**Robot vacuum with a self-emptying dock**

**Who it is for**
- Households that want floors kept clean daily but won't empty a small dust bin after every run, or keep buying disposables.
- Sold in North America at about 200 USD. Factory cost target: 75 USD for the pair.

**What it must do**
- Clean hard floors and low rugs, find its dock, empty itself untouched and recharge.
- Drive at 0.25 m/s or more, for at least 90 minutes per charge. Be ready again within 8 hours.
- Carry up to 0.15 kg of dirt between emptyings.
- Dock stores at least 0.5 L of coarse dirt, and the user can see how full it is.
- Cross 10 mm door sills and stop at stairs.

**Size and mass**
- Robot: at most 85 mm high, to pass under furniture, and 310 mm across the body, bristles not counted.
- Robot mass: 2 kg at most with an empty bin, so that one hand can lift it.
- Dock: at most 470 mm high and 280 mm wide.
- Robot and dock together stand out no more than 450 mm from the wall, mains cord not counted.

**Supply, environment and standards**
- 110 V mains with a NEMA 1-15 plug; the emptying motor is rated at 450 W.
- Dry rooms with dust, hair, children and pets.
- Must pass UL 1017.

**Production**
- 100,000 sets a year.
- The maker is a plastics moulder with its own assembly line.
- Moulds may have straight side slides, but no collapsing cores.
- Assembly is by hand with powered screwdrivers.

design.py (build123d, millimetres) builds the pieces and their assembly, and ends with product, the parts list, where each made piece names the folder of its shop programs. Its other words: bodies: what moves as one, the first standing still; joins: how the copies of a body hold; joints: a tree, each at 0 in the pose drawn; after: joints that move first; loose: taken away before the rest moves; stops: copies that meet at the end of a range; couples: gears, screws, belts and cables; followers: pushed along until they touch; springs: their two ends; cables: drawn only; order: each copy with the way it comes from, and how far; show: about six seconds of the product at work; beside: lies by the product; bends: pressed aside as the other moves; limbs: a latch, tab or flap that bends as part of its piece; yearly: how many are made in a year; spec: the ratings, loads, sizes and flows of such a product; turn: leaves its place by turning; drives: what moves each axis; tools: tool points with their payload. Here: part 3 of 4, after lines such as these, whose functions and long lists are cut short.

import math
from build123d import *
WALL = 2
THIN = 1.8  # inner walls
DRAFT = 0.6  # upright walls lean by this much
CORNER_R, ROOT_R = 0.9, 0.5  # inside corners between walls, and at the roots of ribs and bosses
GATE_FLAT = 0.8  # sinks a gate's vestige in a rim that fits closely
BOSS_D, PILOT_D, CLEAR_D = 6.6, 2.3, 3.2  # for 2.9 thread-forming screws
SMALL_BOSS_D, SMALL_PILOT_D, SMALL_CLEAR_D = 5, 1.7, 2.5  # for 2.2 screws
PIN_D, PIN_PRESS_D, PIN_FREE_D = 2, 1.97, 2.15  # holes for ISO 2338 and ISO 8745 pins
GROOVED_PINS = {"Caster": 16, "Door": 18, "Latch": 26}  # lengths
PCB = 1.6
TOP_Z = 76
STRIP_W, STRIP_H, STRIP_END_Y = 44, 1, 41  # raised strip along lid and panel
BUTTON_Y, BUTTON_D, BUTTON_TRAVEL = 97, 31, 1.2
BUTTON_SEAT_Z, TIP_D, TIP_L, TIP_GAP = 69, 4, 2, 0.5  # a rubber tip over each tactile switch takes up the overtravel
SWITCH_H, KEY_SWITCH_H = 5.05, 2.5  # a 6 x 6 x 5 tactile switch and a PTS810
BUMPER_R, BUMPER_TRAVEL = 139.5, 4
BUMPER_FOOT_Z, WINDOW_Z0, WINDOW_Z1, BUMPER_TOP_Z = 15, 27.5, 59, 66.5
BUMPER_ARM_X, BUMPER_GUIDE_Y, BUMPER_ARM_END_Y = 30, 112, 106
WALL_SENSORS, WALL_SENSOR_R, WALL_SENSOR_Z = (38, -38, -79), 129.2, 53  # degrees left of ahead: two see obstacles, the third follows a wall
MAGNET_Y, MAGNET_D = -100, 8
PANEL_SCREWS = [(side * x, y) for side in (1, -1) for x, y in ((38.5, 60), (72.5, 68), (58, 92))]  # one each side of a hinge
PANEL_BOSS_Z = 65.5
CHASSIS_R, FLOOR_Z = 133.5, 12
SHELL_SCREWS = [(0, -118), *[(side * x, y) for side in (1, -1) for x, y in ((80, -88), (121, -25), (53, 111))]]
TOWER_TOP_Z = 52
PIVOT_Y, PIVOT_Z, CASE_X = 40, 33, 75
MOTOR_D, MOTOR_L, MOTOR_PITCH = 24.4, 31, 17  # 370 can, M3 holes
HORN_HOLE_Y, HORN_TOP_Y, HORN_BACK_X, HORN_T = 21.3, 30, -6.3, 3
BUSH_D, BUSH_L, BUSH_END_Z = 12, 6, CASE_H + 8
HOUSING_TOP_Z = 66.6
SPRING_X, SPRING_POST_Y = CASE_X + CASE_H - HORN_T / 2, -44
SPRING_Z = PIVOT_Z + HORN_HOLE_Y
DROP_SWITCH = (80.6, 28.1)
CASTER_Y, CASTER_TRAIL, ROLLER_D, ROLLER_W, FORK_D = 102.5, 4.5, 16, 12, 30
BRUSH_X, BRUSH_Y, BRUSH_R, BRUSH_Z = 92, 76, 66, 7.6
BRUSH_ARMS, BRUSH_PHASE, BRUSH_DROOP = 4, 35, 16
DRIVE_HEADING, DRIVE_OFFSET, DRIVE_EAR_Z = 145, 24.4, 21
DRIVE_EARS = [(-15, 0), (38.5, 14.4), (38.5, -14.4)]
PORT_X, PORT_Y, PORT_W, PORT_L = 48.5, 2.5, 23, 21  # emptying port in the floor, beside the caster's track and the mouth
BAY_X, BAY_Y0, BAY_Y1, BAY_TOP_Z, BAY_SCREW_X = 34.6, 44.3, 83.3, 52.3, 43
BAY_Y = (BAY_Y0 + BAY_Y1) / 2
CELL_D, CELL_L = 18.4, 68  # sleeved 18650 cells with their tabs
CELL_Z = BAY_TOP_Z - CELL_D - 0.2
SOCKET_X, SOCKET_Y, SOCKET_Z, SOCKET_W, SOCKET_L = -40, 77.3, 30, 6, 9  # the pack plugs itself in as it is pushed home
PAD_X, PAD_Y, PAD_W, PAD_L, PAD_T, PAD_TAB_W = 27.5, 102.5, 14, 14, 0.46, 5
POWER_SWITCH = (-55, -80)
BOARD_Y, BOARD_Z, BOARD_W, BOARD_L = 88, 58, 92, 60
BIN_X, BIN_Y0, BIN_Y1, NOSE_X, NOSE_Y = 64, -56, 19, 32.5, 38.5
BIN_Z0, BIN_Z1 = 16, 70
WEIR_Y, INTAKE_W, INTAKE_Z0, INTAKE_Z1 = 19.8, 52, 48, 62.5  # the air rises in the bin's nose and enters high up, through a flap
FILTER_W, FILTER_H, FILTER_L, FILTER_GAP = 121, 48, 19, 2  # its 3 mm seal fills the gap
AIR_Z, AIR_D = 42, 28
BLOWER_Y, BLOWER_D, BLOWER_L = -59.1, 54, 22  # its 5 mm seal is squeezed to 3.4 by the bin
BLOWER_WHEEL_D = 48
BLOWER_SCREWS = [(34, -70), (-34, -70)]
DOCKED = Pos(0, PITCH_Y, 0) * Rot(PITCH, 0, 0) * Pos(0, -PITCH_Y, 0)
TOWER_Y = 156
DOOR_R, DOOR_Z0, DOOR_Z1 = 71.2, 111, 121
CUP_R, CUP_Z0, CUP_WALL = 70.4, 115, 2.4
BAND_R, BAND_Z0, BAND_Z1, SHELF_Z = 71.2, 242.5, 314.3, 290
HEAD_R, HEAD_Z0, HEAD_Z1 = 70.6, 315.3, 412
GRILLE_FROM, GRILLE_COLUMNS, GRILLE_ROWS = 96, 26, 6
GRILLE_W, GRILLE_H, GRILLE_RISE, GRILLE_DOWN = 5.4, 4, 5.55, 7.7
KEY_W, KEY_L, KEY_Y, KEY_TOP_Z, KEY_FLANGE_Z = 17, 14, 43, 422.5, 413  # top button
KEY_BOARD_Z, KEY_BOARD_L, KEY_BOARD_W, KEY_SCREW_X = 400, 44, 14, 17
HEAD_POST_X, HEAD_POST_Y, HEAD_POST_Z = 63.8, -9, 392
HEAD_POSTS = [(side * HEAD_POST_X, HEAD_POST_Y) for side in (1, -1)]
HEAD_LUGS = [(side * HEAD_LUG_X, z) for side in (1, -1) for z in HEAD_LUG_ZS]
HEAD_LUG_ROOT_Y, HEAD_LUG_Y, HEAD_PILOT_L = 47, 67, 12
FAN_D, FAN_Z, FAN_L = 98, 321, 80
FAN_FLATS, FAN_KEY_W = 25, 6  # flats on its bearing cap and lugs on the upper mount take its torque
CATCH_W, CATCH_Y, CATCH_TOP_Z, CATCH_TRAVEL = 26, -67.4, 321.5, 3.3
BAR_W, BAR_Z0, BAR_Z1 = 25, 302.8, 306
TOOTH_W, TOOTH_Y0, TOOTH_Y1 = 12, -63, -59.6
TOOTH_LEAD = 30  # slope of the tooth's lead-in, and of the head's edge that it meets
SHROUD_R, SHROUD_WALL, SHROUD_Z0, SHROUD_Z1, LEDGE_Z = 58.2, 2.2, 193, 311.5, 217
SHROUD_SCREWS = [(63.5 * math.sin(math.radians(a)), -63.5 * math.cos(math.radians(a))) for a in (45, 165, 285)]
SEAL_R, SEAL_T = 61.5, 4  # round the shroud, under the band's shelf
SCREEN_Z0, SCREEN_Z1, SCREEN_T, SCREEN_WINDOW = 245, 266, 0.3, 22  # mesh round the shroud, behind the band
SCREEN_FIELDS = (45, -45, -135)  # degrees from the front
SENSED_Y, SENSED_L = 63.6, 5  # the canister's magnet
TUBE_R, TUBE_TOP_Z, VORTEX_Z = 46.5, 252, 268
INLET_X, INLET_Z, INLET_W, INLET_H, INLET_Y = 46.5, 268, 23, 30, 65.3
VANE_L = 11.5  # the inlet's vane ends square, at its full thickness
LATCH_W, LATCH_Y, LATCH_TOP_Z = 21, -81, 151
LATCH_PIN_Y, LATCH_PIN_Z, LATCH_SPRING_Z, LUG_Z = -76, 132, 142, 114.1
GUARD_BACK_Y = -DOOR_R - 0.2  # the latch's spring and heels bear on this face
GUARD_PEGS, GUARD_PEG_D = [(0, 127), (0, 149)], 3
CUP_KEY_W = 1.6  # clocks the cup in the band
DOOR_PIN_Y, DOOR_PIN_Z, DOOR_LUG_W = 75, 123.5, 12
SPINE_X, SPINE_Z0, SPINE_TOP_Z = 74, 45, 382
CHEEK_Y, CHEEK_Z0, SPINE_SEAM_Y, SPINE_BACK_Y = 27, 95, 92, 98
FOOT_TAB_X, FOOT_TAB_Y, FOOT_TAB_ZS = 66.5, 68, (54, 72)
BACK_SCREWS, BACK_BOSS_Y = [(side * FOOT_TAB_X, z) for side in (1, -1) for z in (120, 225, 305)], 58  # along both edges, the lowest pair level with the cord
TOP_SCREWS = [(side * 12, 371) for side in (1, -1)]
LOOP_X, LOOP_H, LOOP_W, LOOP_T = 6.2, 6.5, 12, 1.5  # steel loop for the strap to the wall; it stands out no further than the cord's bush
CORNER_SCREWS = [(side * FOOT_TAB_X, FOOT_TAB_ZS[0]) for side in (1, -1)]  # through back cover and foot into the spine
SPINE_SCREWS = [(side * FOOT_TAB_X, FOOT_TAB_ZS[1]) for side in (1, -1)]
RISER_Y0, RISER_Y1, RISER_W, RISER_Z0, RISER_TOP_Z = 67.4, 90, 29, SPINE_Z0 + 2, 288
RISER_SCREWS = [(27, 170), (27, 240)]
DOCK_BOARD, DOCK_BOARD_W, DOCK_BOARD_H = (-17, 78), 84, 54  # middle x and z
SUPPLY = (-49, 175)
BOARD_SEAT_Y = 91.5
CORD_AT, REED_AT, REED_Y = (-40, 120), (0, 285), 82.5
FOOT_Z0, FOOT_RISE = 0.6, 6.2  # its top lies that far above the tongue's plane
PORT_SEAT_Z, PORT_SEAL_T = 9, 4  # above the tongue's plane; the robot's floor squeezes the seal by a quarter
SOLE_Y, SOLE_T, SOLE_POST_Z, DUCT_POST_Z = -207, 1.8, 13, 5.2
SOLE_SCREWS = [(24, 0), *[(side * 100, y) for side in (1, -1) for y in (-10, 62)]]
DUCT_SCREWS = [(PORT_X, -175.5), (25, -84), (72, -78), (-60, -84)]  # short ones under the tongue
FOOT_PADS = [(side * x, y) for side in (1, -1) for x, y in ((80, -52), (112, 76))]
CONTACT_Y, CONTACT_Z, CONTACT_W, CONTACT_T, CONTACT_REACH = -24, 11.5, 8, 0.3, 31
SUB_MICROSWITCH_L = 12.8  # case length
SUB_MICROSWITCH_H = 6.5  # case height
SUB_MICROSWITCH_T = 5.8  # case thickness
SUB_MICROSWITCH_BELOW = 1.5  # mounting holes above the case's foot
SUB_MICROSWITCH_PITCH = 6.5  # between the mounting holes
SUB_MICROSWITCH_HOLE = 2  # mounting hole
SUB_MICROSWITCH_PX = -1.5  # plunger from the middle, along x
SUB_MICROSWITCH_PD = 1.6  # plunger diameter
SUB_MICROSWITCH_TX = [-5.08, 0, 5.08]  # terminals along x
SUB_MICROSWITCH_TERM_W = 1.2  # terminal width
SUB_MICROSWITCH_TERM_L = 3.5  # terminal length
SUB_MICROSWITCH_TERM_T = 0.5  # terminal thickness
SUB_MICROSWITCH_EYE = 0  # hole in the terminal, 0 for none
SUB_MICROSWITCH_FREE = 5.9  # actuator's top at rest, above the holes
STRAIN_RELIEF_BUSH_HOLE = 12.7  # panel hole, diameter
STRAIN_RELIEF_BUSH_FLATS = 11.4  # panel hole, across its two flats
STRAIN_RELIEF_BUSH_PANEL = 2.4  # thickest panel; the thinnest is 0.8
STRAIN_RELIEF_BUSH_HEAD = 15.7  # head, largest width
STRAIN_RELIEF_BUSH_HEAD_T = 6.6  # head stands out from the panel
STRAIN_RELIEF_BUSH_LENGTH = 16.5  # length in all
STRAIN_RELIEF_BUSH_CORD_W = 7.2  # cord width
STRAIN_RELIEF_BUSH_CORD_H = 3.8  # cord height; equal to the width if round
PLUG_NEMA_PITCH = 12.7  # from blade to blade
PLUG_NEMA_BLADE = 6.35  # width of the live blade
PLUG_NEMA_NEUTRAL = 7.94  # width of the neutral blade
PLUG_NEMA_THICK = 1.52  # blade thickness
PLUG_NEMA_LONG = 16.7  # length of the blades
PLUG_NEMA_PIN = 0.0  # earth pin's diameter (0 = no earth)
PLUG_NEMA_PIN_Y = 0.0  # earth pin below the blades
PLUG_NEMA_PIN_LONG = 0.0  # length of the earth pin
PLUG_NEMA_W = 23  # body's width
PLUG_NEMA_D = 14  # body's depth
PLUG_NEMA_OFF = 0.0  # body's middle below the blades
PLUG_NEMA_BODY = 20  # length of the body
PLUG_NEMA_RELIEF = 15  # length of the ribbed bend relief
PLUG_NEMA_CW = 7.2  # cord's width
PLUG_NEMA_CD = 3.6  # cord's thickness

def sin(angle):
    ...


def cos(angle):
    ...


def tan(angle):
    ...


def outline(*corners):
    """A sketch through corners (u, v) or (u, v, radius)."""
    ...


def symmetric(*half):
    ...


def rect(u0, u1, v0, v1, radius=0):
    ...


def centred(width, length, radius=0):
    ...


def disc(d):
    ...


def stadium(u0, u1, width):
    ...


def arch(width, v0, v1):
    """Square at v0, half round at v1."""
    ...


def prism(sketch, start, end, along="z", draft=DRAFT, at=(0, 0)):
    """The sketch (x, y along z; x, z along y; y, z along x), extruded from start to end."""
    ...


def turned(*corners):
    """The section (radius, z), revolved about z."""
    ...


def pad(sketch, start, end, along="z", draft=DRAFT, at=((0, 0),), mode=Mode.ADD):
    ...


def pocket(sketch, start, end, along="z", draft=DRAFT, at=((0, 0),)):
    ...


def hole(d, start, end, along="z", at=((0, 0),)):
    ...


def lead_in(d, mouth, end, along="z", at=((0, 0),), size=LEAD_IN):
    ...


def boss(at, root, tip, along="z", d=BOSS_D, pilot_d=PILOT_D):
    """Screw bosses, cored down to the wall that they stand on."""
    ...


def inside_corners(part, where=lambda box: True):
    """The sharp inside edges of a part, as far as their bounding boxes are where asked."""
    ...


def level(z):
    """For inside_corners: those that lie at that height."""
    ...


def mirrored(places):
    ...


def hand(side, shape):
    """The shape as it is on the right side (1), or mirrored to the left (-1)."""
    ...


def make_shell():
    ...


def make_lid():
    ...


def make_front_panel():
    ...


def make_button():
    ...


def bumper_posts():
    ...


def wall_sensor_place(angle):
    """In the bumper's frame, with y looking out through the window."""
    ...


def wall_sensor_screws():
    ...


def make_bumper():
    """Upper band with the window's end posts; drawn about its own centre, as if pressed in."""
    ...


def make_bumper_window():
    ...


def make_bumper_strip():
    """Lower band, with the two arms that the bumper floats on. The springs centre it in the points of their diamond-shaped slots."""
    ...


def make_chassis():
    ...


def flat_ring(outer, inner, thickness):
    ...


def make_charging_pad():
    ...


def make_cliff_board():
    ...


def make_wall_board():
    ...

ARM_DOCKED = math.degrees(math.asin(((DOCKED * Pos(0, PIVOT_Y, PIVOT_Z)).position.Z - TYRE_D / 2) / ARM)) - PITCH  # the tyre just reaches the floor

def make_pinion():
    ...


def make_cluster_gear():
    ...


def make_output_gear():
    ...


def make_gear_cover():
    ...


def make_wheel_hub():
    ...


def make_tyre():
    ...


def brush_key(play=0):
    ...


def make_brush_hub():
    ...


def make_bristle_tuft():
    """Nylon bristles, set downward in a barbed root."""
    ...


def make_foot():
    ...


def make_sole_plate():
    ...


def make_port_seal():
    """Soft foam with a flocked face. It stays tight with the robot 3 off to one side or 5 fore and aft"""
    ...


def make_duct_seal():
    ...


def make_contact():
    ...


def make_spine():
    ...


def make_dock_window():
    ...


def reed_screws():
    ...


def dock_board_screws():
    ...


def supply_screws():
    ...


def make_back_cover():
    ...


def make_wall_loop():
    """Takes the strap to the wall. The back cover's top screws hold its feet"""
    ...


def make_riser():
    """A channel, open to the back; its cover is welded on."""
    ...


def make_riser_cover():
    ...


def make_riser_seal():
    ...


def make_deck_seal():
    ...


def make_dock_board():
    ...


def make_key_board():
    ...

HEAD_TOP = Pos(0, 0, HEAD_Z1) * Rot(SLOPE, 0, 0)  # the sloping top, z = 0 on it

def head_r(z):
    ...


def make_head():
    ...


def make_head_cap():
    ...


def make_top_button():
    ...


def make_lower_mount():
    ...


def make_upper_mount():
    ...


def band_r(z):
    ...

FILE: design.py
def make_band():
    inner, under = CUP_R - 1.1, SHELF_Z - WALL
    with BuildPart() as band:
        add(turned((BAND_R, BAND_Z0), (band_r(BAND_Z1), BAND_Z1), (68.85, BAND_Z1), (68.55, SHELF_Z, CORNER_R), (SHROUD_R + 0.2, SHELF_Z), (SHROUD_R + 0.2, under), (inner - 0.5, under, CORNER_R), (inner, BAND_Z0)))
        pocket(rect(-BAR_W / 2 - 0.3, BAR_W / 2 + 0.3, BAR_Z0 - CATCH_TRAVEL, BAR_Z1, 1.2), -75, -66, "y", 0)
        # Inside and behind
        add(turned((SEAL_R, under), (SEAL_R + 0.05, under - SEAL_T), (SEAL_R + 1.25, under - SEAL_T), (SEAL_R + 1.3, under)))  # seat of the shroud's seal
        boss(SHROUD_SCREWS, SHELF_Z, SHROUD_Z1 - WALL)
        fillet(inside_corners(band.part, level(under)) + inside_corners(band.part, lambda box: level(SHELF_Z)(box) and box.size.X > PILOT_D), ROOT_R)
        add(prism(centred(INLET_W + 4.4, INLET_H + 4.4, 3.6), 30, INLET_Y, "y", at=(INLET_X, INLET_Z)) - prism(disc(2 * inner + 0.8), 0, 400, draft=0))
        pocket(centred(INLET_W, INLET_H, 2), INLET_Y, 30, "y", at=[(INLET_X, INLET_Z)])
        heel = INLET_X - INLET_W / 2 - 0.2
        vane = prism(Pos(heel, 60) * Rot(0, 0, -62) * rect(-3, VANE_L, -2, 0), under, INLET_Z - INLET_H / 2 - 3)
        add(vane & prism(disc(2 * inner), 0, 400, draft=0))  # turns the jet along the wall, so that it all goes round one way
        pad(rect(-CUP_KEY_W / 2 - 0.4, CUP_KEY_W / 2 + 0.4, inner - 2, inner + 0.6), under, BAND_Z0 + 1)
        pad(rect(-0.8, 0.8, -68, -63), SHELF_Z, BAR_Z1 + 2, at=mirrored([(CATCH_W / 2 + 1.1, 0)]))  # guides of the catch
        pad(disc(3.4), SHELF_Z, SHELF_Z + 3, draft=0, at=[(0, -62)])  # peg for its spring
        pad(rect(-0.7, 0.7, -3.5, 3.5), SHELF_Z, SHELF_Z + 7, draft=0, at=mirrored([(SENSED_L / 2 + 0.75, SENSED_Y)]))  # seat of a magnet that lies parallel to the reed switch
    return band.part


def make_catch():
    mid, back = (BAR_Z0 + BAR_Z1) / 2, CATCH_Y + 2.1
    with BuildPart() as catch:
        plate = rect(-CATCH_W / 2, CATCH_W / 2, CATCH_Y, back)
        pad(plate, mid, CATCH_TOP_Z)
        pad(plate, mid, BAR_Z0 - 6)
        add([hand(side, prism(outline((CATCH_W / 2 + 0.5, HEAD_Z0 - 0.6), (CATCH_W / 2 - 3.2, CATCH_TOP_Z + 0.5), (20, CATCH_TOP_Z + 0.5)), -70, -60, "y", 0)) for side in (1, -1)], mode=Mode.SUBTRACT)
        add(prism(rect(-BAR_W / 2, BAR_W / 2, BAR_Z0, BAR_Z1, 1.2), -75, CATCH_Y + 1, "y", 0) & prism(disc(2 * BAND_R + 2.4), 0, 400, draft=0))
        # Behind: a shelf for the spring, and the tooth that locks into the head's floor
        pad(rect(-TOOTH_W / 2, TOOTH_W / 2, back - 1, -SHROUD_R - 0.4), BAR_Z0, BAR_Z0 + 2.4, draft=0)
        pad(rect(-TOOTH_W / 2, TOOTH_W / 2, TOOTH_Y0 - 0.1, TOOTH_Y1), BAR_Z0 + 2.4, HEAD_Z0 + WALL)
        pocket(Rot(0, 0, -TOOTH_LEAD) * rect(-1, 5, 0, 3), -10, 10, "x", 0, [(TOOTH_Y0 + 0.3, HEAD_Z0 + WALL)])  # lead-in
        pad(disc(3.4), BAR_Z0, BAR_Z0 - 3, draft=0, at=[(0, -62)])
    return catch.part


def cup_r(z):
    return CUP_R - (BAND_Z0 - z) * tan(DRAFT)


def make_cup():
    top = BAND_Z0 + 5
    with BuildPart() as cup:
        add(turned((cup_r(CUP_Z0), CUP_Z0), (CUP_R, BAND_Z0), (CUP_R - 1.15, BAND_Z0), (CUP_R - 1.2, top), (cup_r(top) - CUP_WALL, top), (cup_r(CUP_Z0) - CUP_WALL, CUP_Z0)))
        lug = outline((68, DOOR_PIN_Z - 1.5), (DOOR_PIN_Y - 2.6, DOOR_PIN_Z - 1.5), (DOOR_PIN_Y - 2.6, DOOR_PIN_Z - 2.6), (DOOR_PIN_Y + 2.6, DOOR_PIN_Z - 2.6, 2.2), (DOOR_PIN_Y + 2.6, DOOR_PIN_Z + 2.6, 2.2), (68, DOOR_PIN_Z + 1.6))
        for side in (1, -1):  # the door's hinge
            pad(lug, 0, side * DOOR_LUG_W / 2, "x")
        hole(PIN_FREE_D, -10, 10, "x", [(DOOR_PIN_Y, DOOR_PIN_Z)])
        pocket(rect(-CUP_KEY_W / 2 - 0.5, CUP_KEY_W / 2 + 0.5, 60, 75), top, BAND_Z0 + 0.8, draft=5)  # takes the band's key
        for x, z in GUARD_PEGS:  # set the guard's height and bear the latch's pull
            pad(disc(GUARD_PEG_D), 1 - cup_r(z), -DOOR_R + 0.1, "y", 2, [(x, z)])
    return cup.part


def make_door():
    floor = DOOR_Z0 + WALL
    with BuildPart() as door:
        add(turned((0, DOOR_Z0), (DOOR_R - 0.1, DOOR_Z0, 1), (DOOR_R, DOOR_Z1), (DOOR_R - 1.6, DOOR_Z1), (DOOR_R - 1.7, floor, ROOT_R), (0, floor)))
        pad(rect(-7, 7, LATCH_PIN_Y, -DOOR_R + 1.2), LUG_Z, LUG_Z + WALL, draft=0)  # lug for the latch, with three ribs
        pad(rect(-0.7, 0.7, LATCH_PIN_Y + 0.1, -DOOR_R + 1.2), LUG_Z + WALL, DOOR_Z1, at=[(x, 0) for x in (-5, 0, 5)])
        pocket(outline((LATCH_PIN_Y, LUG_Z + WALL), (-DOOR_R - 1, DOOR_Z1), (LATCH_PIN_Y, DOOR_Z1)), -8, 8, "x", 0)  # the ribs slope, and push the hook aside
        ear = outline((DOOR_R - 1.5, DOOR_Z0 + 3), (DOOR_R + 1, DOOR_Z0 + 3), (DOOR_PIN_Y + 2.8, DOOR_PIN_Z - 3), (DOOR_PIN_Y + 2.8, DOOR_PIN_Z + 2.8, 2.7), (DOOR_PIN_Y - 2.9, DOOR_PIN_Z + 2.8, 2.7), (DOOR_PIN_Y - 3, DOOR_Z1), (DOOR_R - 1.5, DOOR_Z1))
        for side in (1, -1):
            pad(ear, side * (DOOR_LUG_W / 2 + 0.2), side * (DOOR_LUG_W / 2 + 3), "x", 0)
        hole(PIN_PRESS_D, -10, 10, "x", [(DOOR_PIN_Y, DOOR_PIN_Z)])
        lead_in(PIN_PRESS_D, DOOR_LUG_W / 2 + 3, 0, "x", [(DOOR_PIN_Y, DOOR_PIN_Z)])
    return door.part


def make_cup_seal():
    return flat_ring(disc(2 * DOOR_R - 4), disc(2 * DOOR_R - 13), 3)


def make_tube_seal():
    return flat_ring(disc(2 * TUBE_R + 2), disc(2 * TUBE_R - 10), 3)


def make_guard():
    """The clear arch round the latch."""
    back = GUARD_BACK_Y
    with BuildPart() as guard:
        pad(arch(LATCH_W + 5.4, DOOR_Z1 + 0.6, LATCH_TOP_Z + 3.4), -66, LATCH_Y + 1.5, "y")
        pocket(arch(LATCH_W + 1.2, DOOR_Z1 - 5, LATCH_TOP_Z + 1.2), LATCH_Y + 1.5, back, "y")
        add(turned((0, CUP_Z0), (cup_r(CUP_Z0) + 0.03, CUP_Z0), (CUP_R + 0.03, BAND_Z0), (0, BAND_Z0)), mode=Mode.SUBTRACT)
        pad(disc(3.4), back, back - 2, "y", 0, [(0, LATCH_SPRING_Z)])
        hole(PIN_FREE_D, -15, 15, "x", [(LATCH_PIN_Y, LATCH_PIN_Z)])
        lead_in(PIN_FREE_D, LATCH_W / 2 + 2.65, 0, "x", [(LATCH_PIN_Y, LATCH_PIN_Z)])
        hole(GUARD_PEG_D + 0.05, -66, back, "y", GUARD_PEGS)
    return guard.part

def make_latch():
    inner = LATCH_Y + WALL
    with BuildPart() as latch:
        pad(arch(LATCH_W, DOOR_Z0 + 0.6, LATCH_TOP_Z), inner, LATCH_Y, "y", 0)
        fillet(latch.faces().sort_by(Axis.Y)[0].edges(), 0.8)
        heel = [(LATCH_PIN_Y + 2.5, DOOR_Z1), (GUARD_BACK_Y, DOOR_Z1 + 1), (GUARD_BACK_Y, DOOR_Z1 + 3), (LATCH_PIN_Y + 2.6, DOOR_Z1 + 4)]  # stops it while the door is open
        cheek = outline((inner, DOOR_Z0 + 0.6), (LATCH_PIN_Y + 2.4, DOOR_Z0 + 0.6), *heel, (LATCH_PIN_Y + 2.8, LATCH_PIN_Z + 1.5), (LATCH_PIN_Y, LATCH_SPRING_Z - 2), (inner, LATCH_SPRING_Z - 1.6))
        for side in (1, -1):
            add(hand(side, prism(cheek, 0, 12, "x", 0) & prism(rect(LATCH_W / 2 - 2, LATCH_W / 2, 100, 160), inner, -70, "y")))
        # Behind: the hook, with a lead-in underneath, and the peg for the spring
        pad(outline((inner, DOOR_Z0 + 0.6), (LATCH_PIN_Y + 0.2, DOOR_Z0 + 0.7), (LATCH_PIN_Y + 2.2, LUG_Z - 0.5), (LATCH_PIN_Y + 2.2, LUG_Z - 0.06), (inner, LUG_Z)), -LATCH_W / 2 + 1, LATCH_W / 2 - 1, "x", 0)
        pad(disc(3.4), inner, inner + 2, "y", 0, [(0, LATCH_SPRING_Z)])
        hole(PIN_PRESS_D, -15, 15, "x", [(LATCH_PIN_Y, LATCH_PIN_Z)])
        lead_in(PIN_PRESS_D, LATCH_W / 2, 0, "x", [(LATCH_PIN_Y, LATCH_PIN_Z)])
    return latch.part


def shroud_r(z):
    return SHROUD_R - (SHROUD_Z1 - z) * tan(DRAFT)


def screen_windows(angle):
    """One of three fields, cored square to the others; the side that the inlet blows on is left shut"""
    window = centred(SCREEN_WINDOW, SCREEN_Z1 - SCREEN_Z0, 1.5)
    return [Rot(0, 0, angle) * prism(window, -SHROUD_R - 1, -38, "y", at=(k * (SCREEN_WINDOW + 3), (SCREEN_Z0 + SCREEN_Z1) / 2)) for k in (1, 0, -1)]


def make_shroud():
    under, wall, flange = SHROUD_Z1 - WALL, SHROUD_WALL, 68.5
    with BuildPart() as shroud:
        add(turned((shroud_r(SHROUD_Z0), SHROUD_Z0), (shroud_r(under), under, CORNER_R), (flange, under), (flange, SHROUD_Z1), (SHROUD_R - wall, SHROUD_Z1), (shroud_r(LEDGE_Z) - wall, LEDGE_Z, ROOT_R),
                   (53, LEDGE_Z), (53, LEDGE_Z - WALL), (shroud_r(SHROUD_Z0) - wall - 0.1, LEDGE_Z - WALL, CORNER_R), (shroud_r(SHROUD_Z0) - wall + 0.2, SHROUD_Z0)))
        step = Solid.revolve(Plane.XZ.location * outline((shroud_r(SHROUD_Z0) - 0.8, SHROUD_Z0), (60, SHROUD_Z0), (60, LEDGE_Z), (shroud_r(LEDGE_Z) - 0.8, LEDGE_Z)), 66, Axis.Z)
        add(Rot(0, 0, 11 - 90) * step, mode=Mode.SUBTRACT)  # shallow panel in the skirt
        pocket(rect(-CATCH_W / 2 - 0.5, CATCH_W / 2 + 0.5, -75, TOOTH_Y1 + 0.3), under, SHROUD_Z1, draft=0)
        add(Rot(0, 0, -SCREEN_FIELDS[0]) * prism(rect(-20, 20, flange - GATE_FLAT, 75), under, SHROUD_Z1, draft=0), mode=Mode.SUBTRACT)  # flat for the gate
        hole(CLEAR_D, under, SHROUD_Z1, at=SHROUD_SCREWS)
        add([window for angle in SCREEN_FIELDS for window in screen_windows(angle)], mode=Mode.SUBTRACT)
    return shroud.part


def make_shroud_mesh():
    """A sleeve of fine mesh over the windows, which the swirl sweeps clean: 4200 mm2, or 5 m/s at 20 l/s"""
    low, high = SCREEN_Z0 - 2, SCREEN_Z1 + 2
    with BuildPart() as mesh:
        add(turned((shroud_r(low) + 0.02, low), (shroud_r(low) + SCREEN_T, low), (shroud_r(high) + SCREEN_T, high), (shroud_r(high) + 0.02, high)))
    return mesh.part


def make_shroud_seal():
    return flat_ring(disc(2 * SEAL_R), disc(113), SEAL_T)


def make_dust_tube():
    """Collects the fine dust; its flange shuts the shroud from below."""
    top, flange = LEDGE_Z + WALL, shroud_r(LEDGE_Z) - 2.25
    low = TUBE_R - 0.5
    with BuildPart() as tube:
        add(turned((low, CUP_Z0), (low + 1.1, LEDGE_Z, CORNER_R), (flange, LEDGE_Z, ROOT_R), (flange, top), (low + 1.3, top, CORNER_R), (low + 0.95, TUBE_TOP_Z), (low - 0.55, TUBE_TOP_Z), (low - WALL, CUP_Z0)))
        pocket(rect(-20, 20, flange - GATE_FLAT, 60), LEDGE_Z, top, draft=0)  # flat for the gate
    return tube.part


def make_vortex_plate():
    r, top = 54.9, VORTEX_Z + WALL
    with BuildPart() as plate:
        add(turned((r, VORTEX_Z, CORNER_R + THIN), (r - 0.25, top + 20), (r - 1.65, top + 20), (r - 1.9, top, CORNER_R), (17, top, CORNER_R + THIN), (16.5, 228), (18.2, 228), (18.7, VORTEX_Z, CORNER_R)))
        vane = prism(Pos(44, 0) * Rot(0, 0, 62) * rect(-14, 8, -0.9, 0.9), VORTEX_Z, TUBE_TOP_Z)
        lug = prism(Pos(44, 0) * Rot(0, 0, 62) * rect(-4, 0.8, -0.6, 0.6), TUBE_TOP_Z, TUBE_TOP_Z - 1.5)  # centres it in the dust tube
        rib = prism(rect(22, r - 1, -0.8, 0.8, 0.7), top, top + 10)  # carries the foam; the pleated filter stands on the rim
        add([Rot(0, 0, 45 * k + 22.5) * rib for k in range(8)] + [Rot(0, 0, 45 * k) * vane for k in range(8)])
        fillet(inside_corners(plate.part, lambda box: box.min.Z < top + 9), ROOT_R)
        add([Rot(0, 0, 45 * k) * lug for k in range(8)])
    return plate.part


def make_cup_foam():
    with BuildPart() as foam:
        pad(disc(106), 0, 10, draft=0)
    return foam.part


def make_top_seal():
    with BuildPart() as seal:  # covers the filter's frame and the shroud's rim; its flanks lead it under the head
        add(turned((52.5, 0), (58.5, 0), (58.4, 3), (56.9, 5.5), (54.1, 5.5), (52.6, 3)))
    return seal.part


# ---- Springs and standard parts

def coil(outer, wire, length):
    return flat_ring(disc(outer), disc(outer - 2 * wire), length)


WHEEL_SPRING_ENDS = [(SPRING_X, SPRING_POST_Y + 3.3, SPRING_Z), (SPRING_X, PIVOT_Y - HORN_HOLE_Y * sin(ARM_DOCKED) - 3.6, SPRING_Z)]
SPRINGS = {  # outside, wire, active coils, free and fitted length
    "wheel": (6.4, 0.75, 47, 49, WHEEL_SPRING_ENDS[1][1] - WHEEL_SPRING_ENDS[0][1]),  # wound just open, without initial tension
    "bumper": (5.4, 0.4, 9, 26, BUMPER_ARM_END_Y - BAY_Y1 - THIN + 0.15),
    "button": (8.4, 0.5, 3, 10, TOP_Z + STRIP_H - THIN - BUTTON_SEAT_Z),
    "key": (8.4, 0.5, 3, 13, KEY_FLANGE_Z - 1.5 - KEY_BOARD_Z - PCB),
    "catch": (5, 0.5, 7, 16, BAR_Z0 - SHELF_Z),
    "latch": (5, 0.5, 4, 10, GUARD_BACK_Y - LATCH_Y - WALL),
}


def spring(name):
    outer, wire, _, _, fitted = SPRINGS[name]
    return coil(outer, wire, fitted)


def make_wheel_spring():
    return spring("wheel")


def make_bumper_spring():
    return spring("bumper")


def make_button_spring():
    return spring("button")


def make_key_spring():
    return spring("key")


def make_catch_spring():
    return spring("catch")


def make_latch_spring():
    return spring("latch")


def pan_screw(d, length, head_d, head_h, tip_d, tip_l):
    with BuildPart() as screw:
        add(turned((0, -length), (tip_d / 2, -length), (d / 2, tip_l - length), (d / 2, 0), (head_d / 2, 0), (head_d / 2, head_h * 0.5), (head_d * 0.32, head_h), (0, head_h)))
        for width, depth in ((head_d * 0.5, head_d * 0.12), (head_d * 0.12, head_d * 0.5)):
            pocket(centred(width, depth), head_h, head_h * 0.45, draft=0)
    return screw.part


def make_tapping_screw(d, length):
    return pan_screw(d, length, round(1.9 * d, 1), 0.83 * d, 0.2 * d, 0.8 * d)


def make_machine_screw(d, length):
    return pan_screw(d, length, {2.5: 5, 3: 5.6}[d], {2.5: 2.1, 3: 2.4}[d], 0.76 * d, 0.12 * d)


def round_part(d, length, bore=0, edge=0.2):
    """Pins, magnets, washers and bushes."""
    with BuildPart() as part:
        pad(disc(d), 0, length, draft=0)
        if bore:
            hole(bore, 0, length)
        if edge:
            chamfer(part.edges().filter_by(GeomType.CIRCLE), edge)
    return part.part


def make_e_clip():
    with BuildPart() as clip:
        pad(disc(7), 0, 0.6, draft=0)
        hole(3.2, 0, 0.6)
        pocket(rect(0, 4, -1.35, 1.35), 0, 0.6, draft=0)
    return clip.part


def make_rubber_pad(d, height):
    with BuildPart() as foot:
        add(turned((0, 0), (d / 2, 0), (0.42 * d, -height), (0, -height)))
    return foot.part


# ---- Bought units

def make_wheel_motor():
    """Front face on z = 0, with a Hall board on its tail."""
    with BuildPart() as motor:
        add(turned((1.03, 1.7), (3.2, 1.7), (3.2, 0), (MOTOR_D / 2, 0, 0.8), (MOTOR_D / 2, -MOTOR_L, 0.5), (4, -MOTOR_L), (4, -MOTOR_L - 0.4), (11.5, -MOTOR_L - 0.4), (11.5, -MOTOR_L - 1.6), (1.03, -MOTOR_L - 1.6)))
        pad(centred(4, 3), -MOTOR_L - 1.6, -MOTOR_L - 3.2, draft=0, at=[(0, 8.8), (0, -8.8)])
        hole(3, 0, -4, at=[(0, MOTOR_PITCH / 2), (0, -MOTOR_PITCH / 2)])
    return motor.part


def make_wheel_motor_shaft():
    """With the encoder's magnet disc."""
    with BuildPart() as shaft:
        add(turned((0, 6.2), (0.8, 6.2), (1, 6), (1, -MOTOR_L - 1.9), (6.5, -MOTOR_L - 1.9), (6.5, -MOTOR_L - 4.6), (0, -MOTOR_L - 4.6)))
    return shaft.part


def make_brush_drive():
    with BuildPart() as drive:
        pad(stadium(0, DRIVE_OFFSET, 23), 18, 28, draft=0)
        pad(disc(33), 18, 28, draft=0, at=[(DRIVE_OFFSET, 0)])
        pad(disc(32), 28, 47, draft=0, at=[(DRIVE_OFFSET, 0)])
        pad(disc(8), 47, 48.5, draft=0, at=[(DRIVE_OFFSET, 0)])
        pad(centred(3, 0.5), 47, 50, draft=0, at=[(DRIVE_OFFSET, 9), (DRIVE_OFFSET, -9)])
        for x, y in DRIVE_EARS:
            pad(Rot(0, 0, math.degrees(math.atan2(-y, (DRIVE_OFFSET if y else 0) - x))) * stadium(0, 6, 6.6), DRIVE_EAR_Z, DRIVE_EAR_Z + WALL, draft=0, at=[(x, y)])
        hole(CLEAR_D, DRIVE_EAR_Z, DRIVE_EAR_Z + WALL, at=DRIVE_EARS)
        pad(disc(10.4), 18, FLOOR_Z, draft=0)
        hole(5.06, FLOOR_Z, 26)
        hole(9.2, 20, 23.2)
    return drive.part


def make_brush_shaft():
    with BuildPart() as shaft:
        pad(disc(5), 11.4, 25.9, draft=0)
        pad(disc(9), 20.1, 23.1, draft=0)
        pad(brush_key(), 11.4, 7.8, draft=0)
        hole(2.5, 7.8, 14)
    return shaft.part


def make_battery():
    """Four cells, two by two, and their protection board in a sleeve, with a plug on one end."""
    y, z = SOCKET_Y - BAY_Y, SOCKET_Z - CELL_Z
    with BuildPart() as pack:
        pad(centred(2 * CELL_D, 2 * CELL_D, CELL_D / 2), -CELL_L / 2, CELL_L / 2, "x", 0)
        pad(rect(SOCKET_X - SOCKET_W / 2, -CELL_L / 2 + 2, y - SOCKET_L / 2, y + SOCKET_L / 2), z - 10, z - 4.5, draft=0)
        pad(centred(SOCKET_W - 2.1, SOCKET_L - 2.1), z - 4.5, z + 1, draft=2, at=[(SOCKET_X, y)])
    return pack.part


def make_battery_socket():
    """Its flange lies under z = 0, its wedges snap over the panel."""
    half = SOCKET_L / 2
    with BuildPart() as socket:
        pad(centred(SOCKET_W, SOCKET_L), -4, 8, draft=0)
        pad(centred(SOCKET_W + 2, SOCKET_L + 1.8), -1.2, 0, draft=0)
        pad(symmetric((half - 0.1, THIN + 0.05), (half + 0.6, THIN + 0.05), (half - 0.1, 6)), -1.5, 1.5, "x", 0)
        pocket(centred(SOCKET_W - 2, SOCKET_L - 2), -4, 2, draft=0)
    return socket.part


def make_blower():
    """Inlet face on y = 0, its outlet to the right."""
    r = BLOWER_D / 2
    with BuildPart() as blower:
        pad(disc(BLOWER_D), 0, -BLOWER_L, "y", 0)
        pad(rect(0, r + 2.5, -r, -r + 17), -1, -BLOWER_L + 1, "y", 0)
        pad(disc(28), -BLOWER_L, -BLOWER_L - 20, "y", 0)
        ears = [(x, y - BLOWER_Y) for x, y in BLOWER_SCREWS]
        pad(stadium(ears[1][0], ears[0][0], 8), 0, WALL, draft=0, at=[(0, ears[0][1])])
        hole(CLEAR_D, 0, WALL, at=ears)
        hole(BLOWER_D - 3, -1.5, -BLOWER_L + 1.5, "y")
        pocket(rect(0, r + 5, -r + 1.5, -r + 15.5), -2.5, -BLOWER_L + 2.5, "y", 0)
        hole(AIR_D - 2, 0, -2, "y")
        pad(centred(1.2, AIR_D), 0, -1.5, "y", 0, [(6.5 * k, 0) for k in (-1, 0, 1)])  # bars keep fingers out while the bin is away
        hole(3.06, -BLOWER_L + 2, -BLOWER_L - 18, "y")
        hole(16.4, -BLOWER_L - 4, -BLOWER_L - 14.2, "y")
    return blower.part


def impeller(d, height, blades):
    """Back plate at z = 0, blades toward the inlet at z = height."""
    plate = prism(disc(d), 0, 1, draft=0)
    blade = prism(Pos(d * 0.33, 0) * Rot(0, 0, 40) * centred(d * 0.34, 0.8), 1, height, draft=0)
    return plate + [Rot(0, 0, 360 * k / blades) * blade for k in range(blades)]


def make_blower_rotor():
    with BuildPart() as rotor:
        add(Pos(0, -BLOWER_L + 2.5, 0) * Rot(-90, 0, 0) * impeller(BLOWER_WHEEL_D, 16, 9))
        pad(disc(3), -BLOWER_L + 5, -BLOWER_L - 17.9, "y", 0)
        pad(disc(16), -BLOWER_L - 4.1, -BLOWER_L - 14.1, "y", 0)
    return rotor.part


def make_fan_motor():
    """Inlet on z = 0: fan shroud, stator, brush holders, bearing cap."""
    r = FAN_D / 2
    with BuildPart() as motor:
        add(turned((18, 0), (r, 0, 2), (r, 27, 3), (34, 27), (34, 58), (24, 66), (15, 66), (15, FAN_L, 1), (0, FAN_L), (0, FAN_L - 3), (4.03, FAN_L - 3), (4.03, 64), (19, 64), (19, 27), (4.03, 27), (4.03, 21), (r - 1, 21), (r - 1, 1), (18, 1)))
        pad(centred(11, 9), -36, -14, "x", 0, [(0, 66)])
        pad(centred(11, 9), 14, 36, "x", 0, [(0, 66)])
        pocket(centred(30, 6), FAN_L, FAN_L - 9, draft=0, at=[(0, k * (FAN_FLATS / 2 + 3)) for k in (1, -1)])
        with PolarLocations(41, 8):
            pocket(centred(9, 14, 2), 20, 28, draft=0)
    return motor.part


def make_fan_rotor():
    with BuildPart() as rotor:
        add(Pos(0, 0, 12) * Rot(180, 0, 0) * impeller(86, 9, 9))
        add(turned((0, 8), (4, 8), (4, 27.2), (18.5, 30), (18.5, 54), (11, 55), (11, 63.8), (4, 63.8), (4, FAN_L - 3.1), (0, FAN_L - 3.1)))
    return rotor.part


def pleats(width, length, height, pitch):
    """Pleated media, as the ridges show on its clean side."""
    count = int(width / pitch)
    ridge = [((k / 2 - count / 2) * pitch, height - 3 * (k % 2)) for k in range(2 * count + 1)]
    return prism(outline((ridge[0][0], 0), *ridge, (ridge[-1][0], 0)), -length / 2, length / 2, "y", 0)


def make_pleated_filter():
    with BuildPart() as media:
        pad(centred(FILTER_W - 3.1, FILTER_H - 3.1, 1.4), 0, 10, draft=0)
        pocket(centred(FILTER_W - 7, FILTER_H - 7), 10, 6, draft=0)
        add(pleats(FILTER_W - 6, FILTER_H - 6, 9.5, 5))
    return media.part


def make_cup_filter():
    with BuildPart() as media:
        pad(disc(110.6), 0, 21.5, draft=0)
        pocket(disc(98), 21.5, 16, draft=0)
        add(pleats(105, 105, 20, 7) & prism(disc(100), 0, 30, draft=0))
    return media.part


def make_exhaust_filter():
    with BuildPart() as media:
        add(turned((65, 360), (head_r(360) - WALL, 360), (head_r(425) - WALL, 425), (65, 425)))
        add(HEAD_TOP * prism(rect(-80, 80, 2, 90), -3, -GRILLE_DOWN - GRILLE_ROWS * GRILLE_RISE, draft=0), mode=Mode.INTERSECT)
    return media.part


def make_sub_microswitch_case():
    top = SUB_MICROSWITCH_H - SUB_MICROSWITCH_BELOW
    with BuildPart() as case:
        with Locations((0, top - SUB_MICROSWITCH_H / 2, SUB_MICROSWITCH_T / 2)):
            Box(SUB_MICROSWITCH_L, SUB_MICROSWITCH_H, SUB_MICROSWITCH_T)
        chamfer(case.edges().filter_by(Axis.Z), 0.4)
        with Locations((-SUB_MICROSWITCH_PITCH / 2, 0, SUB_MICROSWITCH_T / 2), (SUB_MICROSWITCH_PITCH / 2, 0, SUB_MICROSWITCH_T / 2)):
            Cylinder(SUB_MICROSWITCH_HOLE / 2, SUB_MICROSWITCH_T, mode=Mode.SUBTRACT)
        with Locations(Location((SUB_MICROSWITCH_PX, top - 1, SUB_MICROSWITCH_T / 2), (90, 0, 0))):
            Cylinder(SUB_MICROSWITCH_PD / 2 + 0.05, 2.4, mode=Mode.SUBTRACT)  # the plunger's guide
        with BuildSketch(Plane.XY.offset(SUB_MICROSWITCH_T - 1.2)):
            with Locations((0, top - SUB_MICROSWITCH_H / 2)):
                Rectangle(SUB_MICROSWITCH_L, SUB_MICROSWITCH_H)
                Rectangle(SUB_MICROSWITCH_L - 0.4, SUB_MICROSWITCH_H - 0.4, mode=Mode.SUBTRACT)
        extrude(amount=0.15, mode=Mode.SUBTRACT)  # joint of case and cover
    return case.part


def make_sub_microswitch_plunger():
    foot = SUB_MICROSWITCH_H - SUB_MICROSWITCH_BELOW - 1.2
    with BuildPart() as plunger:
        with Locations(Location((SUB_MICROSWITCH_PX, (SUB_MICROSWITCH_FREE + foot) / 2, SUB_MICROSWITCH_T / 2), (90, 0, 0))):
            Cylinder(SUB_MICROSWITCH_PD / 2, SUB_MICROSWITCH_FREE - foot)
        fillet(plunger.edges().group_by(Axis.Y)[-1], SUB_MICROSWITCH_PD / 5)
    return plunger.part


def make_sub_microswitch_terminals():
    with BuildPart() as tabs:
        with Locations(*[(x, -SUB_MICROSWITCH_BELOW - SUB_MICROSWITCH_TERM_L / 2, SUB_MICROSWITCH_T / 2) for x in SUB_MICROSWITCH_TX]):
            Box(SUB_MICROSWITCH_TERM_T, SUB_MICROSWITCH_TERM_L, SUB_MICROSWITCH_TERM_W)
        if SUB_MICROSWITCH_EYE:
            with Locations(*[Location((x, -SUB_MICROSWITCH_BELOW - SUB_MICROSWITCH_TERM_L + 2.2, SUB_MICROSWITCH_T / 2), (0, 90, 0)) for x in SUB_MICROSWITCH_TX]):
                Cylinder(SUB_MICROSWITCH_EYE / 2, 2, mode=Mode.SUBTRACT)
    return tabs.part


def make_power_switch():
    with BuildPart() as housing:
        pad(centred(15, 10.5, 1), 0, 1.5, draft=0)
        pad(centred(13.2, 8.2), 0, -10.5, draft=0)
        pad(symmetric((6.55, -0.8), (6.85, -2), (7.3, -2.4), (6.55, -6.8)), -1.9, 1.9, "y", 0)  # snap wedges
        pocket(centred(11.2, 6.8), 2, -4, draft=0)
        hole(1.3, -3.85, 3.85, "y", [(0, 0.75)])
        pad(centred(0.8, 2.8), -10.5, -16.5, draft=0, at=[(0, 0), (5, 0)])
    return housing.part


def make_power_rocker():
    with BuildPart() as rocker:
        with Locations(Pos(0, 0, 0.75) * Rot(0, -11, 0)):
            pad((disc(10.9) & symmetric((0.01, 1.05), (5.45, 2.1), (5.45, -2))).face(), -3.25, 3.25, "y", 0)
            pad(disc(1.2), -3.8, 3.8, "y", 0)
    return rocker.part


def make_reed_switch():
    with BuildPart() as case:
        pad(rect(-11.5, 11.5, -4, 4, 1), 0, 2, draft=0)
        pad(rect(-11.5, 11.5, 4, 10), -4, 2, draft=0)
        hole(CLEAR_D, 0, 2, at=mirrored([(7, 0)]))
    return case.part


def make_supply():
    """Open frame, 70 x 40: transformer, capacitors and two plugs."""
    with BuildPart() as supply:
        pad(centred(40, 70), 0, PCB, draft=0)
        hole(SMALL_CLEAR_D, 0, PCB, at=[(x - SUPPLY[0], z - SUPPLY[1]) for x, z in supply_screws()])
        pad(centred(22, 20, 1), PCB, 20, draft=0, at=[(-3, 0)])
        pad(disc(12), PCB, 21, draft=0, at=[(-6, -19)])
        pad(disc(8), PCB, 15, draft=0, at=[(-8, 19), (2, 19)])
        pad(centred(12, 7), PCB, 11, draft=0, at=[(0, 30.5), (0, -30.5)])
    return supply.part


def make_strain_relief_bush_bushing():
    tail, corner = STRAIN_RELIEF_BUSH_LENGTH - STRAIN_RELIEF_BUSH_HEAD_T, min(STRAIN_RELIEF_BUSH_CORD_W, STRAIN_RELIEF_BUSH_CORD_H) / 2 - 0.01
    with BuildPart() as bushing:
        Cylinder(STRAIN_RELIEF_BUSH_HOLE / 2 - 0.1, STRAIN_RELIEF_BUSH_PANEL + 0.1, align=(Align.CENTER, Align.CENTER, Align.MAX))
        with Locations((0, 0, -tail)):
            Cone(STRAIN_RELIEF_BUSH_HOLE / 2 - 0.9, STRAIN_RELIEF_BUSH_HOLE / 2 + 0.5, tail - STRAIN_RELIEF_BUSH_PANEL - 0.1, align=(Align.CENTER, Align.CENTER, Align.MIN))  # snaps behind the panel
        Box(2 * STRAIN_RELIEF_BUSH_HOLE, STRAIN_RELIEF_BUSH_FLATS - 0.2, 2 * STRAIN_RELIEF_BUSH_LENGTH, mode=Mode.INTERSECT)
        with BuildSketch():
            Circle(STRAIN_RELIEF_BUSH_HEAD / 2)
            Rectangle(STRAIN_RELIEF_BUSH_HEAD, STRAIN_RELIEF_BUSH_FLATS + 2.4, mode=Mode.INTERSECT)
        extrude(amount=STRAIN_RELIEF_BUSH_HEAD_T)
        fillet(bushing.faces().sort_by(Axis.Z)[-1].edges(), 0.8)
        with BuildSketch(Plane.XY.offset(-tail)):
            RectangleRounded(STRAIN_RELIEF_BUSH_CORD_W, STRAIN_RELIEF_BUSH_CORD_H, corner)
        extrude(amount=STRAIN_RELIEF_BUSH_LENGTH, mode=Mode.SUBTRACT)
        for y, z in ((0.5, -tail), (-0.5, -0.35 * tail), (0.5, 0.4 * STRAIN_RELIEF_BUSH_HEAD_T)):
            with BuildSketch(Plane.XY.offset(z)):
                with Locations((0, y)):
                    RectangleRounded(STRAIN_RELIEF_BUSH_CORD_W, STRAIN_RELIEF_BUSH_CORD_H, corner)
            extrude(amount=0.4 * tail, mode=Mode.SUBTRACT)  # what stays between are the ridges that bend and grip the cord
        with Locations((0, 0, -tail)):
            Box(2 * STRAIN_RELIEF_BUSH_HOLE, 0.3, tail, align=(Align.CENTER, Align.CENTER, Align.MIN), mode=Mode.SUBTRACT)  # split between the halves
        with Locations((0, 0, 0)):
            Box(STRAIN_RELIEF_BUSH_HEAD, 0.3, STRAIN_RELIEF_BUSH_HEAD_T, align=(Align.MAX, Align.CENTER, Align.MIN), mode=Mode.SUBTRACT)  # the other side of the head is the hinge
    return bushing.part


def make_plug_nema_body():
    with BuildPart() as body:
        with BuildSketch():
            with Locations((0, -PLUG_NEMA_OFF)):
                RectangleRounded(PLUG_NEMA_W, PLUG_NEMA_D, min(PLUG_NEMA_W, PLUG_NEMA_D) * 0.3)
        extrude(amount=5)
        with BuildSketch(Plane.XY.offset(5)):
            with Locations((0, -PLUG_NEMA_OFF)):
                RectangleRounded(PLUG_NEMA_W, PLUG_NEMA_D, min(PLUG_NEMA_W, PLUG_NEMA_D) * 0.3)
        with BuildSketch(Plane.XY.offset(PLUG_NEMA_BODY)):
            with Locations((0, -PLUG_NEMA_OFF)):
                RectangleRounded(PLUG_NEMA_CW + 7, PLUG_NEMA_CD + 5, (PLUG_NEMA_CD + 5) * 0.4)
        loft()  # the grip narrows towards the cord
        for k in range(5):
            with BuildSketch(Plane.XY.offset(PLUG_NEMA_BODY + (k + 0.4) * PLUG_NEMA_RELIEF / 5)):
                with Locations((0, -PLUG_NEMA_OFF)):
                    RectangleRounded(PLUG_NEMA_CW + 5 - 0.6 * k, PLUG_NEMA_CD + 4 - 0.5 * k, (PLUG_NEMA_CD + 4 - 0.5 * k) * 0.45)
            extrude(amount=PLUG_NEMA_RELIEF / 5 * 0.6)  # ribs of the bend relief
        for wide, high in ((2, PLUG_NEMA_BODY + PLUG_NEMA_RELIEF), (0, PLUG_NEMA_BODY + PLUG_NEMA_RELIEF + 40)):
            with BuildSketch(Plane.XY.offset(PLUG_NEMA_BODY - 1)):
                with Locations((0, -PLUG_NEMA_OFF)):
                    RectangleRounded(PLUG_NEMA_CW + wide, PLUG_NEMA_CD + wide, (PLUG_NEMA_CD + wide) * 0.49)
            extrude(amount=high - PLUG_NEMA_BODY + 1)
    return body.part


def make_plug_nema_contacts():
    with BuildPart() as contacts:
        for x, wide in ((-PLUG_NEMA_PITCH / 2, PLUG_NEMA_NEUTRAL), (PLUG_NEMA_PITCH / 2, PLUG_NEMA_BLADE)):
            with BuildSketch(Plane.YZ.offset(x)):
                with Locations((0, -PLUG_NEMA_LONG / 2)):
                    Rectangle(wide, PLUG_NEMA_LONG)
                with Locations((0, -11.7)):
                    Circle(1.6, mode=Mode.SUBTRACT)
            extrude(amount=PLUG_NEMA_THICK / 2, both=True)
        tips = contacts.faces().group_by(Axis.Z)[0].edges()
        chamfer(tips, 0.5)
        if PLUG_NEMA_PIN:
            with Locations((0, -PLUG_NEMA_PIN_Y, -PLUG_NEMA_PIN_LONG / 2)):
                Cylinder(PLUG_NEMA_PIN / 2, PLUG_NEMA_PIN_LONG)
            fillet(contacts.faces().sort_by(Axis.Z)[0].edges(), PLUG_NEMA_PIN * 0.4)  # round nose
    return contacts.part


# ---- Places

TOWER = Pos(0, TOWER_Y, 0)
SIDES = (1, -1)
PLUG = Pos(-45, TOWER_Y + 215, 7) * Rot(90, 0, 0)


def facing(frame, point, way, x_dir=None):
    """A place in that frame with its z along the given way."""
    return frame * Plane(point, x_dir=x_dir, z_dir=way).location


def heads_up(frame, places, z):
    return [frame * Pos(x, y, z) for x, y in places]


def heads_down(frame, places, z):
    return [facing(frame, (x, y, z), (0, 0, -1)) for x, y in places]


def heads_along(way, places, y):
    return [facing(TOWER, (x, y, z), (0, way, 0)) for x, z in places]


def arm_place(side):
    return facing(DOCKED, (side * CASE_X, PIVOT_Y, PIVOT_Z), (side, 0, 0), (0, -cos(ARM_DOCKED), -sin(ARM_DOCKED)))


def brush_place(side):
    return DOCKED * Pos(side * BRUSH_X, BRUSH_Y) * Rot(0, 0, 90 + side * (BRUSH_PHASE - 90))


def switch_place(side):
    return DOCKED * Pos(side * DROP_SWITCH[0], DROP_SWITCH[1], HOUSING_TOP_Z - THIN - 5.8)


BUMPER = DOCKED * Pos(0, BUMPER_TRAVEL, 0)
CASTER = DOCKED * Pos(0, CASTER_Y, 0)
ROLLER = facing(CASTER, (0, -CASTER_TRAIL, ROLLER_D / 2), (1, 0, 0))
BLOWER = DOCKED * Pos(0, BLOWER_Y, AIR_Z)
FILTER = DOCKED * Pos(0, BIN_Y0 + THIN + FILTER_GAP + (BIN_Z1 - AIR_Z) * tan(DRAFT), AIR_Z) * Rot(90 + DRAFT, 0, 0) * Pos(0, 0, -FILTER_L)
ROCKER = facing(DOCKED, (*POWER_SWITCH, FLOOR_Z), (0, 0, -1), (1, 0, 0))
FAN = TOWER * Pos(0, 0, FAN_Z)
PORT = DOCKED * Pos(PORT_X, PORT_Y, 0)
INTAKE = DOCKED * Pos(0, WEIR_Y - 0.1, BIN_Z1) * Rot(90 + DRAFT, 0, 0) * Pos(0, INTAKE_Z1 - BIN_Z1, 0)
UPRIGHT = Rot(90, 0, 0)  # a flat piece stood up, its z toward the robot

if __name__ == "__main__":
    screw, short_screw = make_tapping_screw(2.9, 9.5), make_tapping_screw(2.9, 6.5)
    small_screw, cover_screw, long_screw = make_tapping_screw(2.2, 6.5), make_tapping_screw(2.2, 9.5), make_tapping_screw(2.9, 13)
    motor_screw, brush_screw = make_machine_screw(3, 5), make_machine_screw(2.5, 6)
    motor, motor_shaft, pinion, cluster, output = make_wheel_motor(), make_wheel_motor_shaft(), make_pinion(), make_cluster_gear(), make_output_gear()
    gear_cover, hub, tyre, wheel_spring, bumper_spring = make_gear_cover(), make_wheel_hub(), make_tyre(), make_wheel_spring(), make_bumper_spring()
    drive, brush_shaft, brush_hub, tuft = make_brush_drive(), make_brush_shaft(), make_brush_hub(), make_bristle_tuft()
    microswitch, plunger, terminals = make_sub_microswitch_case(), make_sub_microswitch_plunger(), make_sub_microswitch_terminals()
    cliff_board, charging, contact, rubber_pad, tip = make_cliff_board(), make_charging_pad(), make_contact(), make_rubber_pad(10, 3), make_rubber_pad(TIP_D, TIP_L)
    gear_pin, magnet, washer, bush = round_part(PIN_D, 14), round_part(MAGNET_D, 3), round_part(9, 0.8, 3.2, 0), round_part(BUSH_D, BUSH_L, 8, 0.4)
    wall_board, arms = make_wall_board(), [arm_place(side) for side in SIDES]
    assembly = Compound(children=[
        TOWER * make_foot(),  # Foot-1
        TOWER * make_sole_plate(),  # Sole plate-1
        *[place * screw for place in heads_down(TOWER, SOLE_SCREWS, SOLE_POST_Z - WALL)],  # Sole screw
        *[place * short_screw for place in heads_down(TOWER, DUCT_SCREWS, DUCT_POST_Z - THIN)],  # Duct screw
        TOWER * Pos(0, 0, FOOT_Z0 + SOLE_T) * make_duct_seal(),  # Duct seal-1
        *[place * rubber_pad for place in heads_up(TOWER, FOOT_PADS, 3)],  # Rubber pad
        PORT * Pos(0, 0, PORT_SEAT_Z) * make_port_seal(),  # Port seal-1
        *[place * contact for place in heads_up(TOWER, mirrored([(PAD_X, CONTACT_Y)]), CONTACT_Z)],  # Contact
        *[place * short_screw for place in heads_down(TOWER, mirrored([(PAD_X, CONTACT_Y)]), CONTACT_Z - CONTACT_T / 2)],  # Contact screw
        TOWER * make_spine(),  # Spine-1
        *[place * screw for place in heads_along(1, SPINE_SCREWS, FOOT_TAB_Y + 2.75)],  # Spine screw
        TOWER * make_dock_window(),  # Dock window-1
        TOWER * Pos(INLET_X, 0, SPINE_Z0) * make_deck_seal(),  # Deck seal-1
        TOWER * make_riser(),  # Riser-1
        TOWER * make_riser_cover(),  # Riser cover-1
        TOWER * Pos(INLET_X, RISER_Y0, INLET_Z) * UPRIGHT * make_riser_seal(),  # Riser seal-1
        *[place * screw for place in heads_along(1, RISER_SCREWS, RISER_Y1)],  # Riser screw
        facing(TOWER, (REED_AT[0], REED_Y, REED_AT[1]), (0, 1, 0), (-1, 0, 0)) * make_reed_switch(),  # Reed switch-1
        *[place * screw for place in heads_along(1, reed_screws(), REED_Y + 2)],  # Reed screw
        TOWER * make_back_cover(),  # Back cover-1
        *[place * screw for place in heads_along(1, BACK_SCREWS, BACK_BOSS_Y + WALL)],  # Back screw
        TOWER * make_wall_loop(),  # Wall loop-1
        *[place * long_screw for place in heads_along(1, TOP_SCREWS, SPINE_BACK_Y + LOOP_T)],  # Loop screw
        *[place * long_screw for place in heads_along(1, CORNER_SCREWS, FOOT_TAB_Y + 2.9 + WALL)],  # Corner screw
        TOWER * Pos(DOCK_BOARD[0], BOARD_SEAT_Y, DOCK_BOARD[1]) * UPRIGHT * make_dock_board(),  # Dock board-1
        TOWER * Pos(SUPPLY[0], BOARD_SEAT_Y, SUPPLY[1]) * UPRIGHT * make_supply(),  # Supply-1
        *[place * small_screw for place in heads_along(-1, dock_board_screws() + supply_screws(), BOARD_SEAT_Y - PCB)],  # Dock board screw

        facing(TOWER, (CORD_AT[0], SPINE_BACK_Y, CORD_AT[1]), (0, 1, 0), (1, 0, 0)) * make_strain_relief_bush_bushing(),  # Cord bush-1
        PLUG * make_plug_nema_body(),  # Mains plug-1
        PLUG * make_plug_nema_contacts(),  # Plug blades-1
        TOWER * make_head(),  # Head-1
        *[place * screw for place in heads_along(1, HEAD_LUGS, HEAD_LUG_Y + WALL)],  # Head screw
        TOWER * make_lower_mount(),  # Lower mount-1
        FAN * make_fan_motor(),  # Fan motor-1
        FAN * make_fan_rotor(),  # Fan rotor-1
        TOWER * make_upper_mount(),  # Upper mount-1
        TOWER * make_exhaust_filter(),  # Exhaust filter-1
        TOWER * make_head_cap(),  # Head cap-1
        *[place * screw for place in heads_down(TOWER, HEAD_POSTS, HEAD_POST_Z - WALL)],  # Cap screw
        TOWER * Pos(0, KEY_Y, 0) * make_top_button(),  # Top button-1
        TOWER * Pos(0, KEY_Y, KEY_BOARD_Z + PCB + KEY_SWITCH_H + TIP_GAP + TIP_L) * tip,  # Key tip-1
        TOWER * Pos(0, KEY_Y, KEY_BOARD_Z + PCB) * make_key_spring(),  # Key spring-1
        TOWER * Pos(0, KEY_Y, KEY_BOARD_Z) * make_key_board(),  # Key board-1
        *[place * small_screw for place in heads_down(TOWER, mirrored([(KEY_SCREW_X, KEY_Y)]), KEY_BOARD_Z)],  # Key screw
        TOWER * make_band(),  # Band-1
        facing(TOWER, (-SENSED_L / 2, SENSED_Y, SHELF_Z + MAGNET_D / 2), (1, 0, 0)) * round_part(MAGNET_D, SENSED_L),  # Canister magnet-1
        TOWER * Pos(0, 0, SHELF_Z - WALL - SEAL_T) * make_shroud_seal(),  # Shroud seal-1
        TOWER * make_catch(),  # Catch-1
        TOWER * Pos(0, -62, SHELF_Z) * make_catch_spring(),  # Catch spring-1
        TOWER * make_cup(),  # Cup-1
        TOWER * make_guard(),  # Guard-1
        TOWER * make_latch(),  # Latch-1
        TOWER * Pos(0, GUARD_BACK_Y, LATCH_SPRING_Z) * UPRIGHT * make_latch_spring(),  # Latch spring-1
        facing(TOWER, (-GROOVED_PINS["Latch"] / 2, LATCH_PIN_Y, LATCH_PIN_Z), (1, 0, 0)) * round_part(PIN_D, GROOVED_PINS["Latch"]),  # Latch pin-1
        TOWER * make_door(),  # Door-1
        facing(TOWER, (-GROOVED_PINS["Door"] / 2, DOOR_PIN_Y, DOOR_PIN_Z), (1, 0, 0)) * round_part(PIN_D, GROOVED_PINS["Door"]),  # Door pin-1
        TOWER * Pos(0, 0, DOOR_Z0 + WALL) * make_cup_seal(),  # Cup seal-1
        TOWER * Pos(0, 0, DOOR_Z0 + WALL) * make_tube_seal(),  # Tube seal-1
        TOWER * make_shroud(),  # Shroud-1
        TOWER * make_shroud_mesh(),  # Shroud mesh-1
        *[place * screw for place in heads_up(TOWER, SHROUD_SCREWS, SHROUD_Z1)],  # Shroud screw
        TOWER * make_dust_tube(),  # Dust tube-1
        TOWER * make_vortex_plate(),  # Vortex plate-1
        TOWER * Pos(0, 0, VORTEX_Z + 12) * make_cup_foam(),  # Cup foam-1
        TOWER * Pos(0, 0, VORTEX_Z + 22) * make_cup_filter(),  # Cup filter-1
        TOWER * Pos(0, 0, SHROUD_Z1) * make_top_seal(),  # Top seal-1
        DOCKED * make_chassis(),  # Chassis-1
        DOCKED * make_shell(),  # Shell-1
        *[place * screw for place in heads_down(DOCKED, SHELL_SCREWS, TOWER_TOP_Z - WALL)],  # Shell screw
        DOCKED * make_front_panel(),  # Front panel-1
        *[place * screw for place in heads_down(DOCKED, PANEL_SCREWS, PANEL_BOSS_Z - WALL)],  # Panel screw
        DOCKED * make_lid(),  # Lid-1
        *[DOCKED * Pos(0, MAGNET_Y, z) * magnet for z in (67.6, 71)],  # Lid magnet
        DOCKED * Pos(0, BUTTON_Y, 0) * make_button(),  # Button-1
        DOCKED * Pos(0, BUTTON_Y, BOARD_Z + PCB + SWITCH_H + TIP_GAP + TIP_L) * tip,  # Button tip-1
        DOCKED * Pos(0, BUTTON_Y, BUTTON_SEAT_Z) * make_button_spring(),  # Button spring-1
        BUMPER * make_bumper(),  # Bumper-1
        BUMPER * make_bumper_window(),  # Bumper window-1
        BUMPER * make_bumper_strip(),  # Bumper strip-1
        *[place * screw for place in heads_down(BUMPER, bumper_posts(), WINDOW_Z0 - WALL)],  # Bumper screw
        *[BUMPER * wall_sensor_place(angle) * Pos(0, 0, WALL_SENSOR_Z) * wall_board for angle in WALL_SENSORS],  # Wall board
        *[place * small_screw for place in heads_down(BUMPER, wall_sensor_screws(), WALL_SENSOR_Z)],  # Wall screw
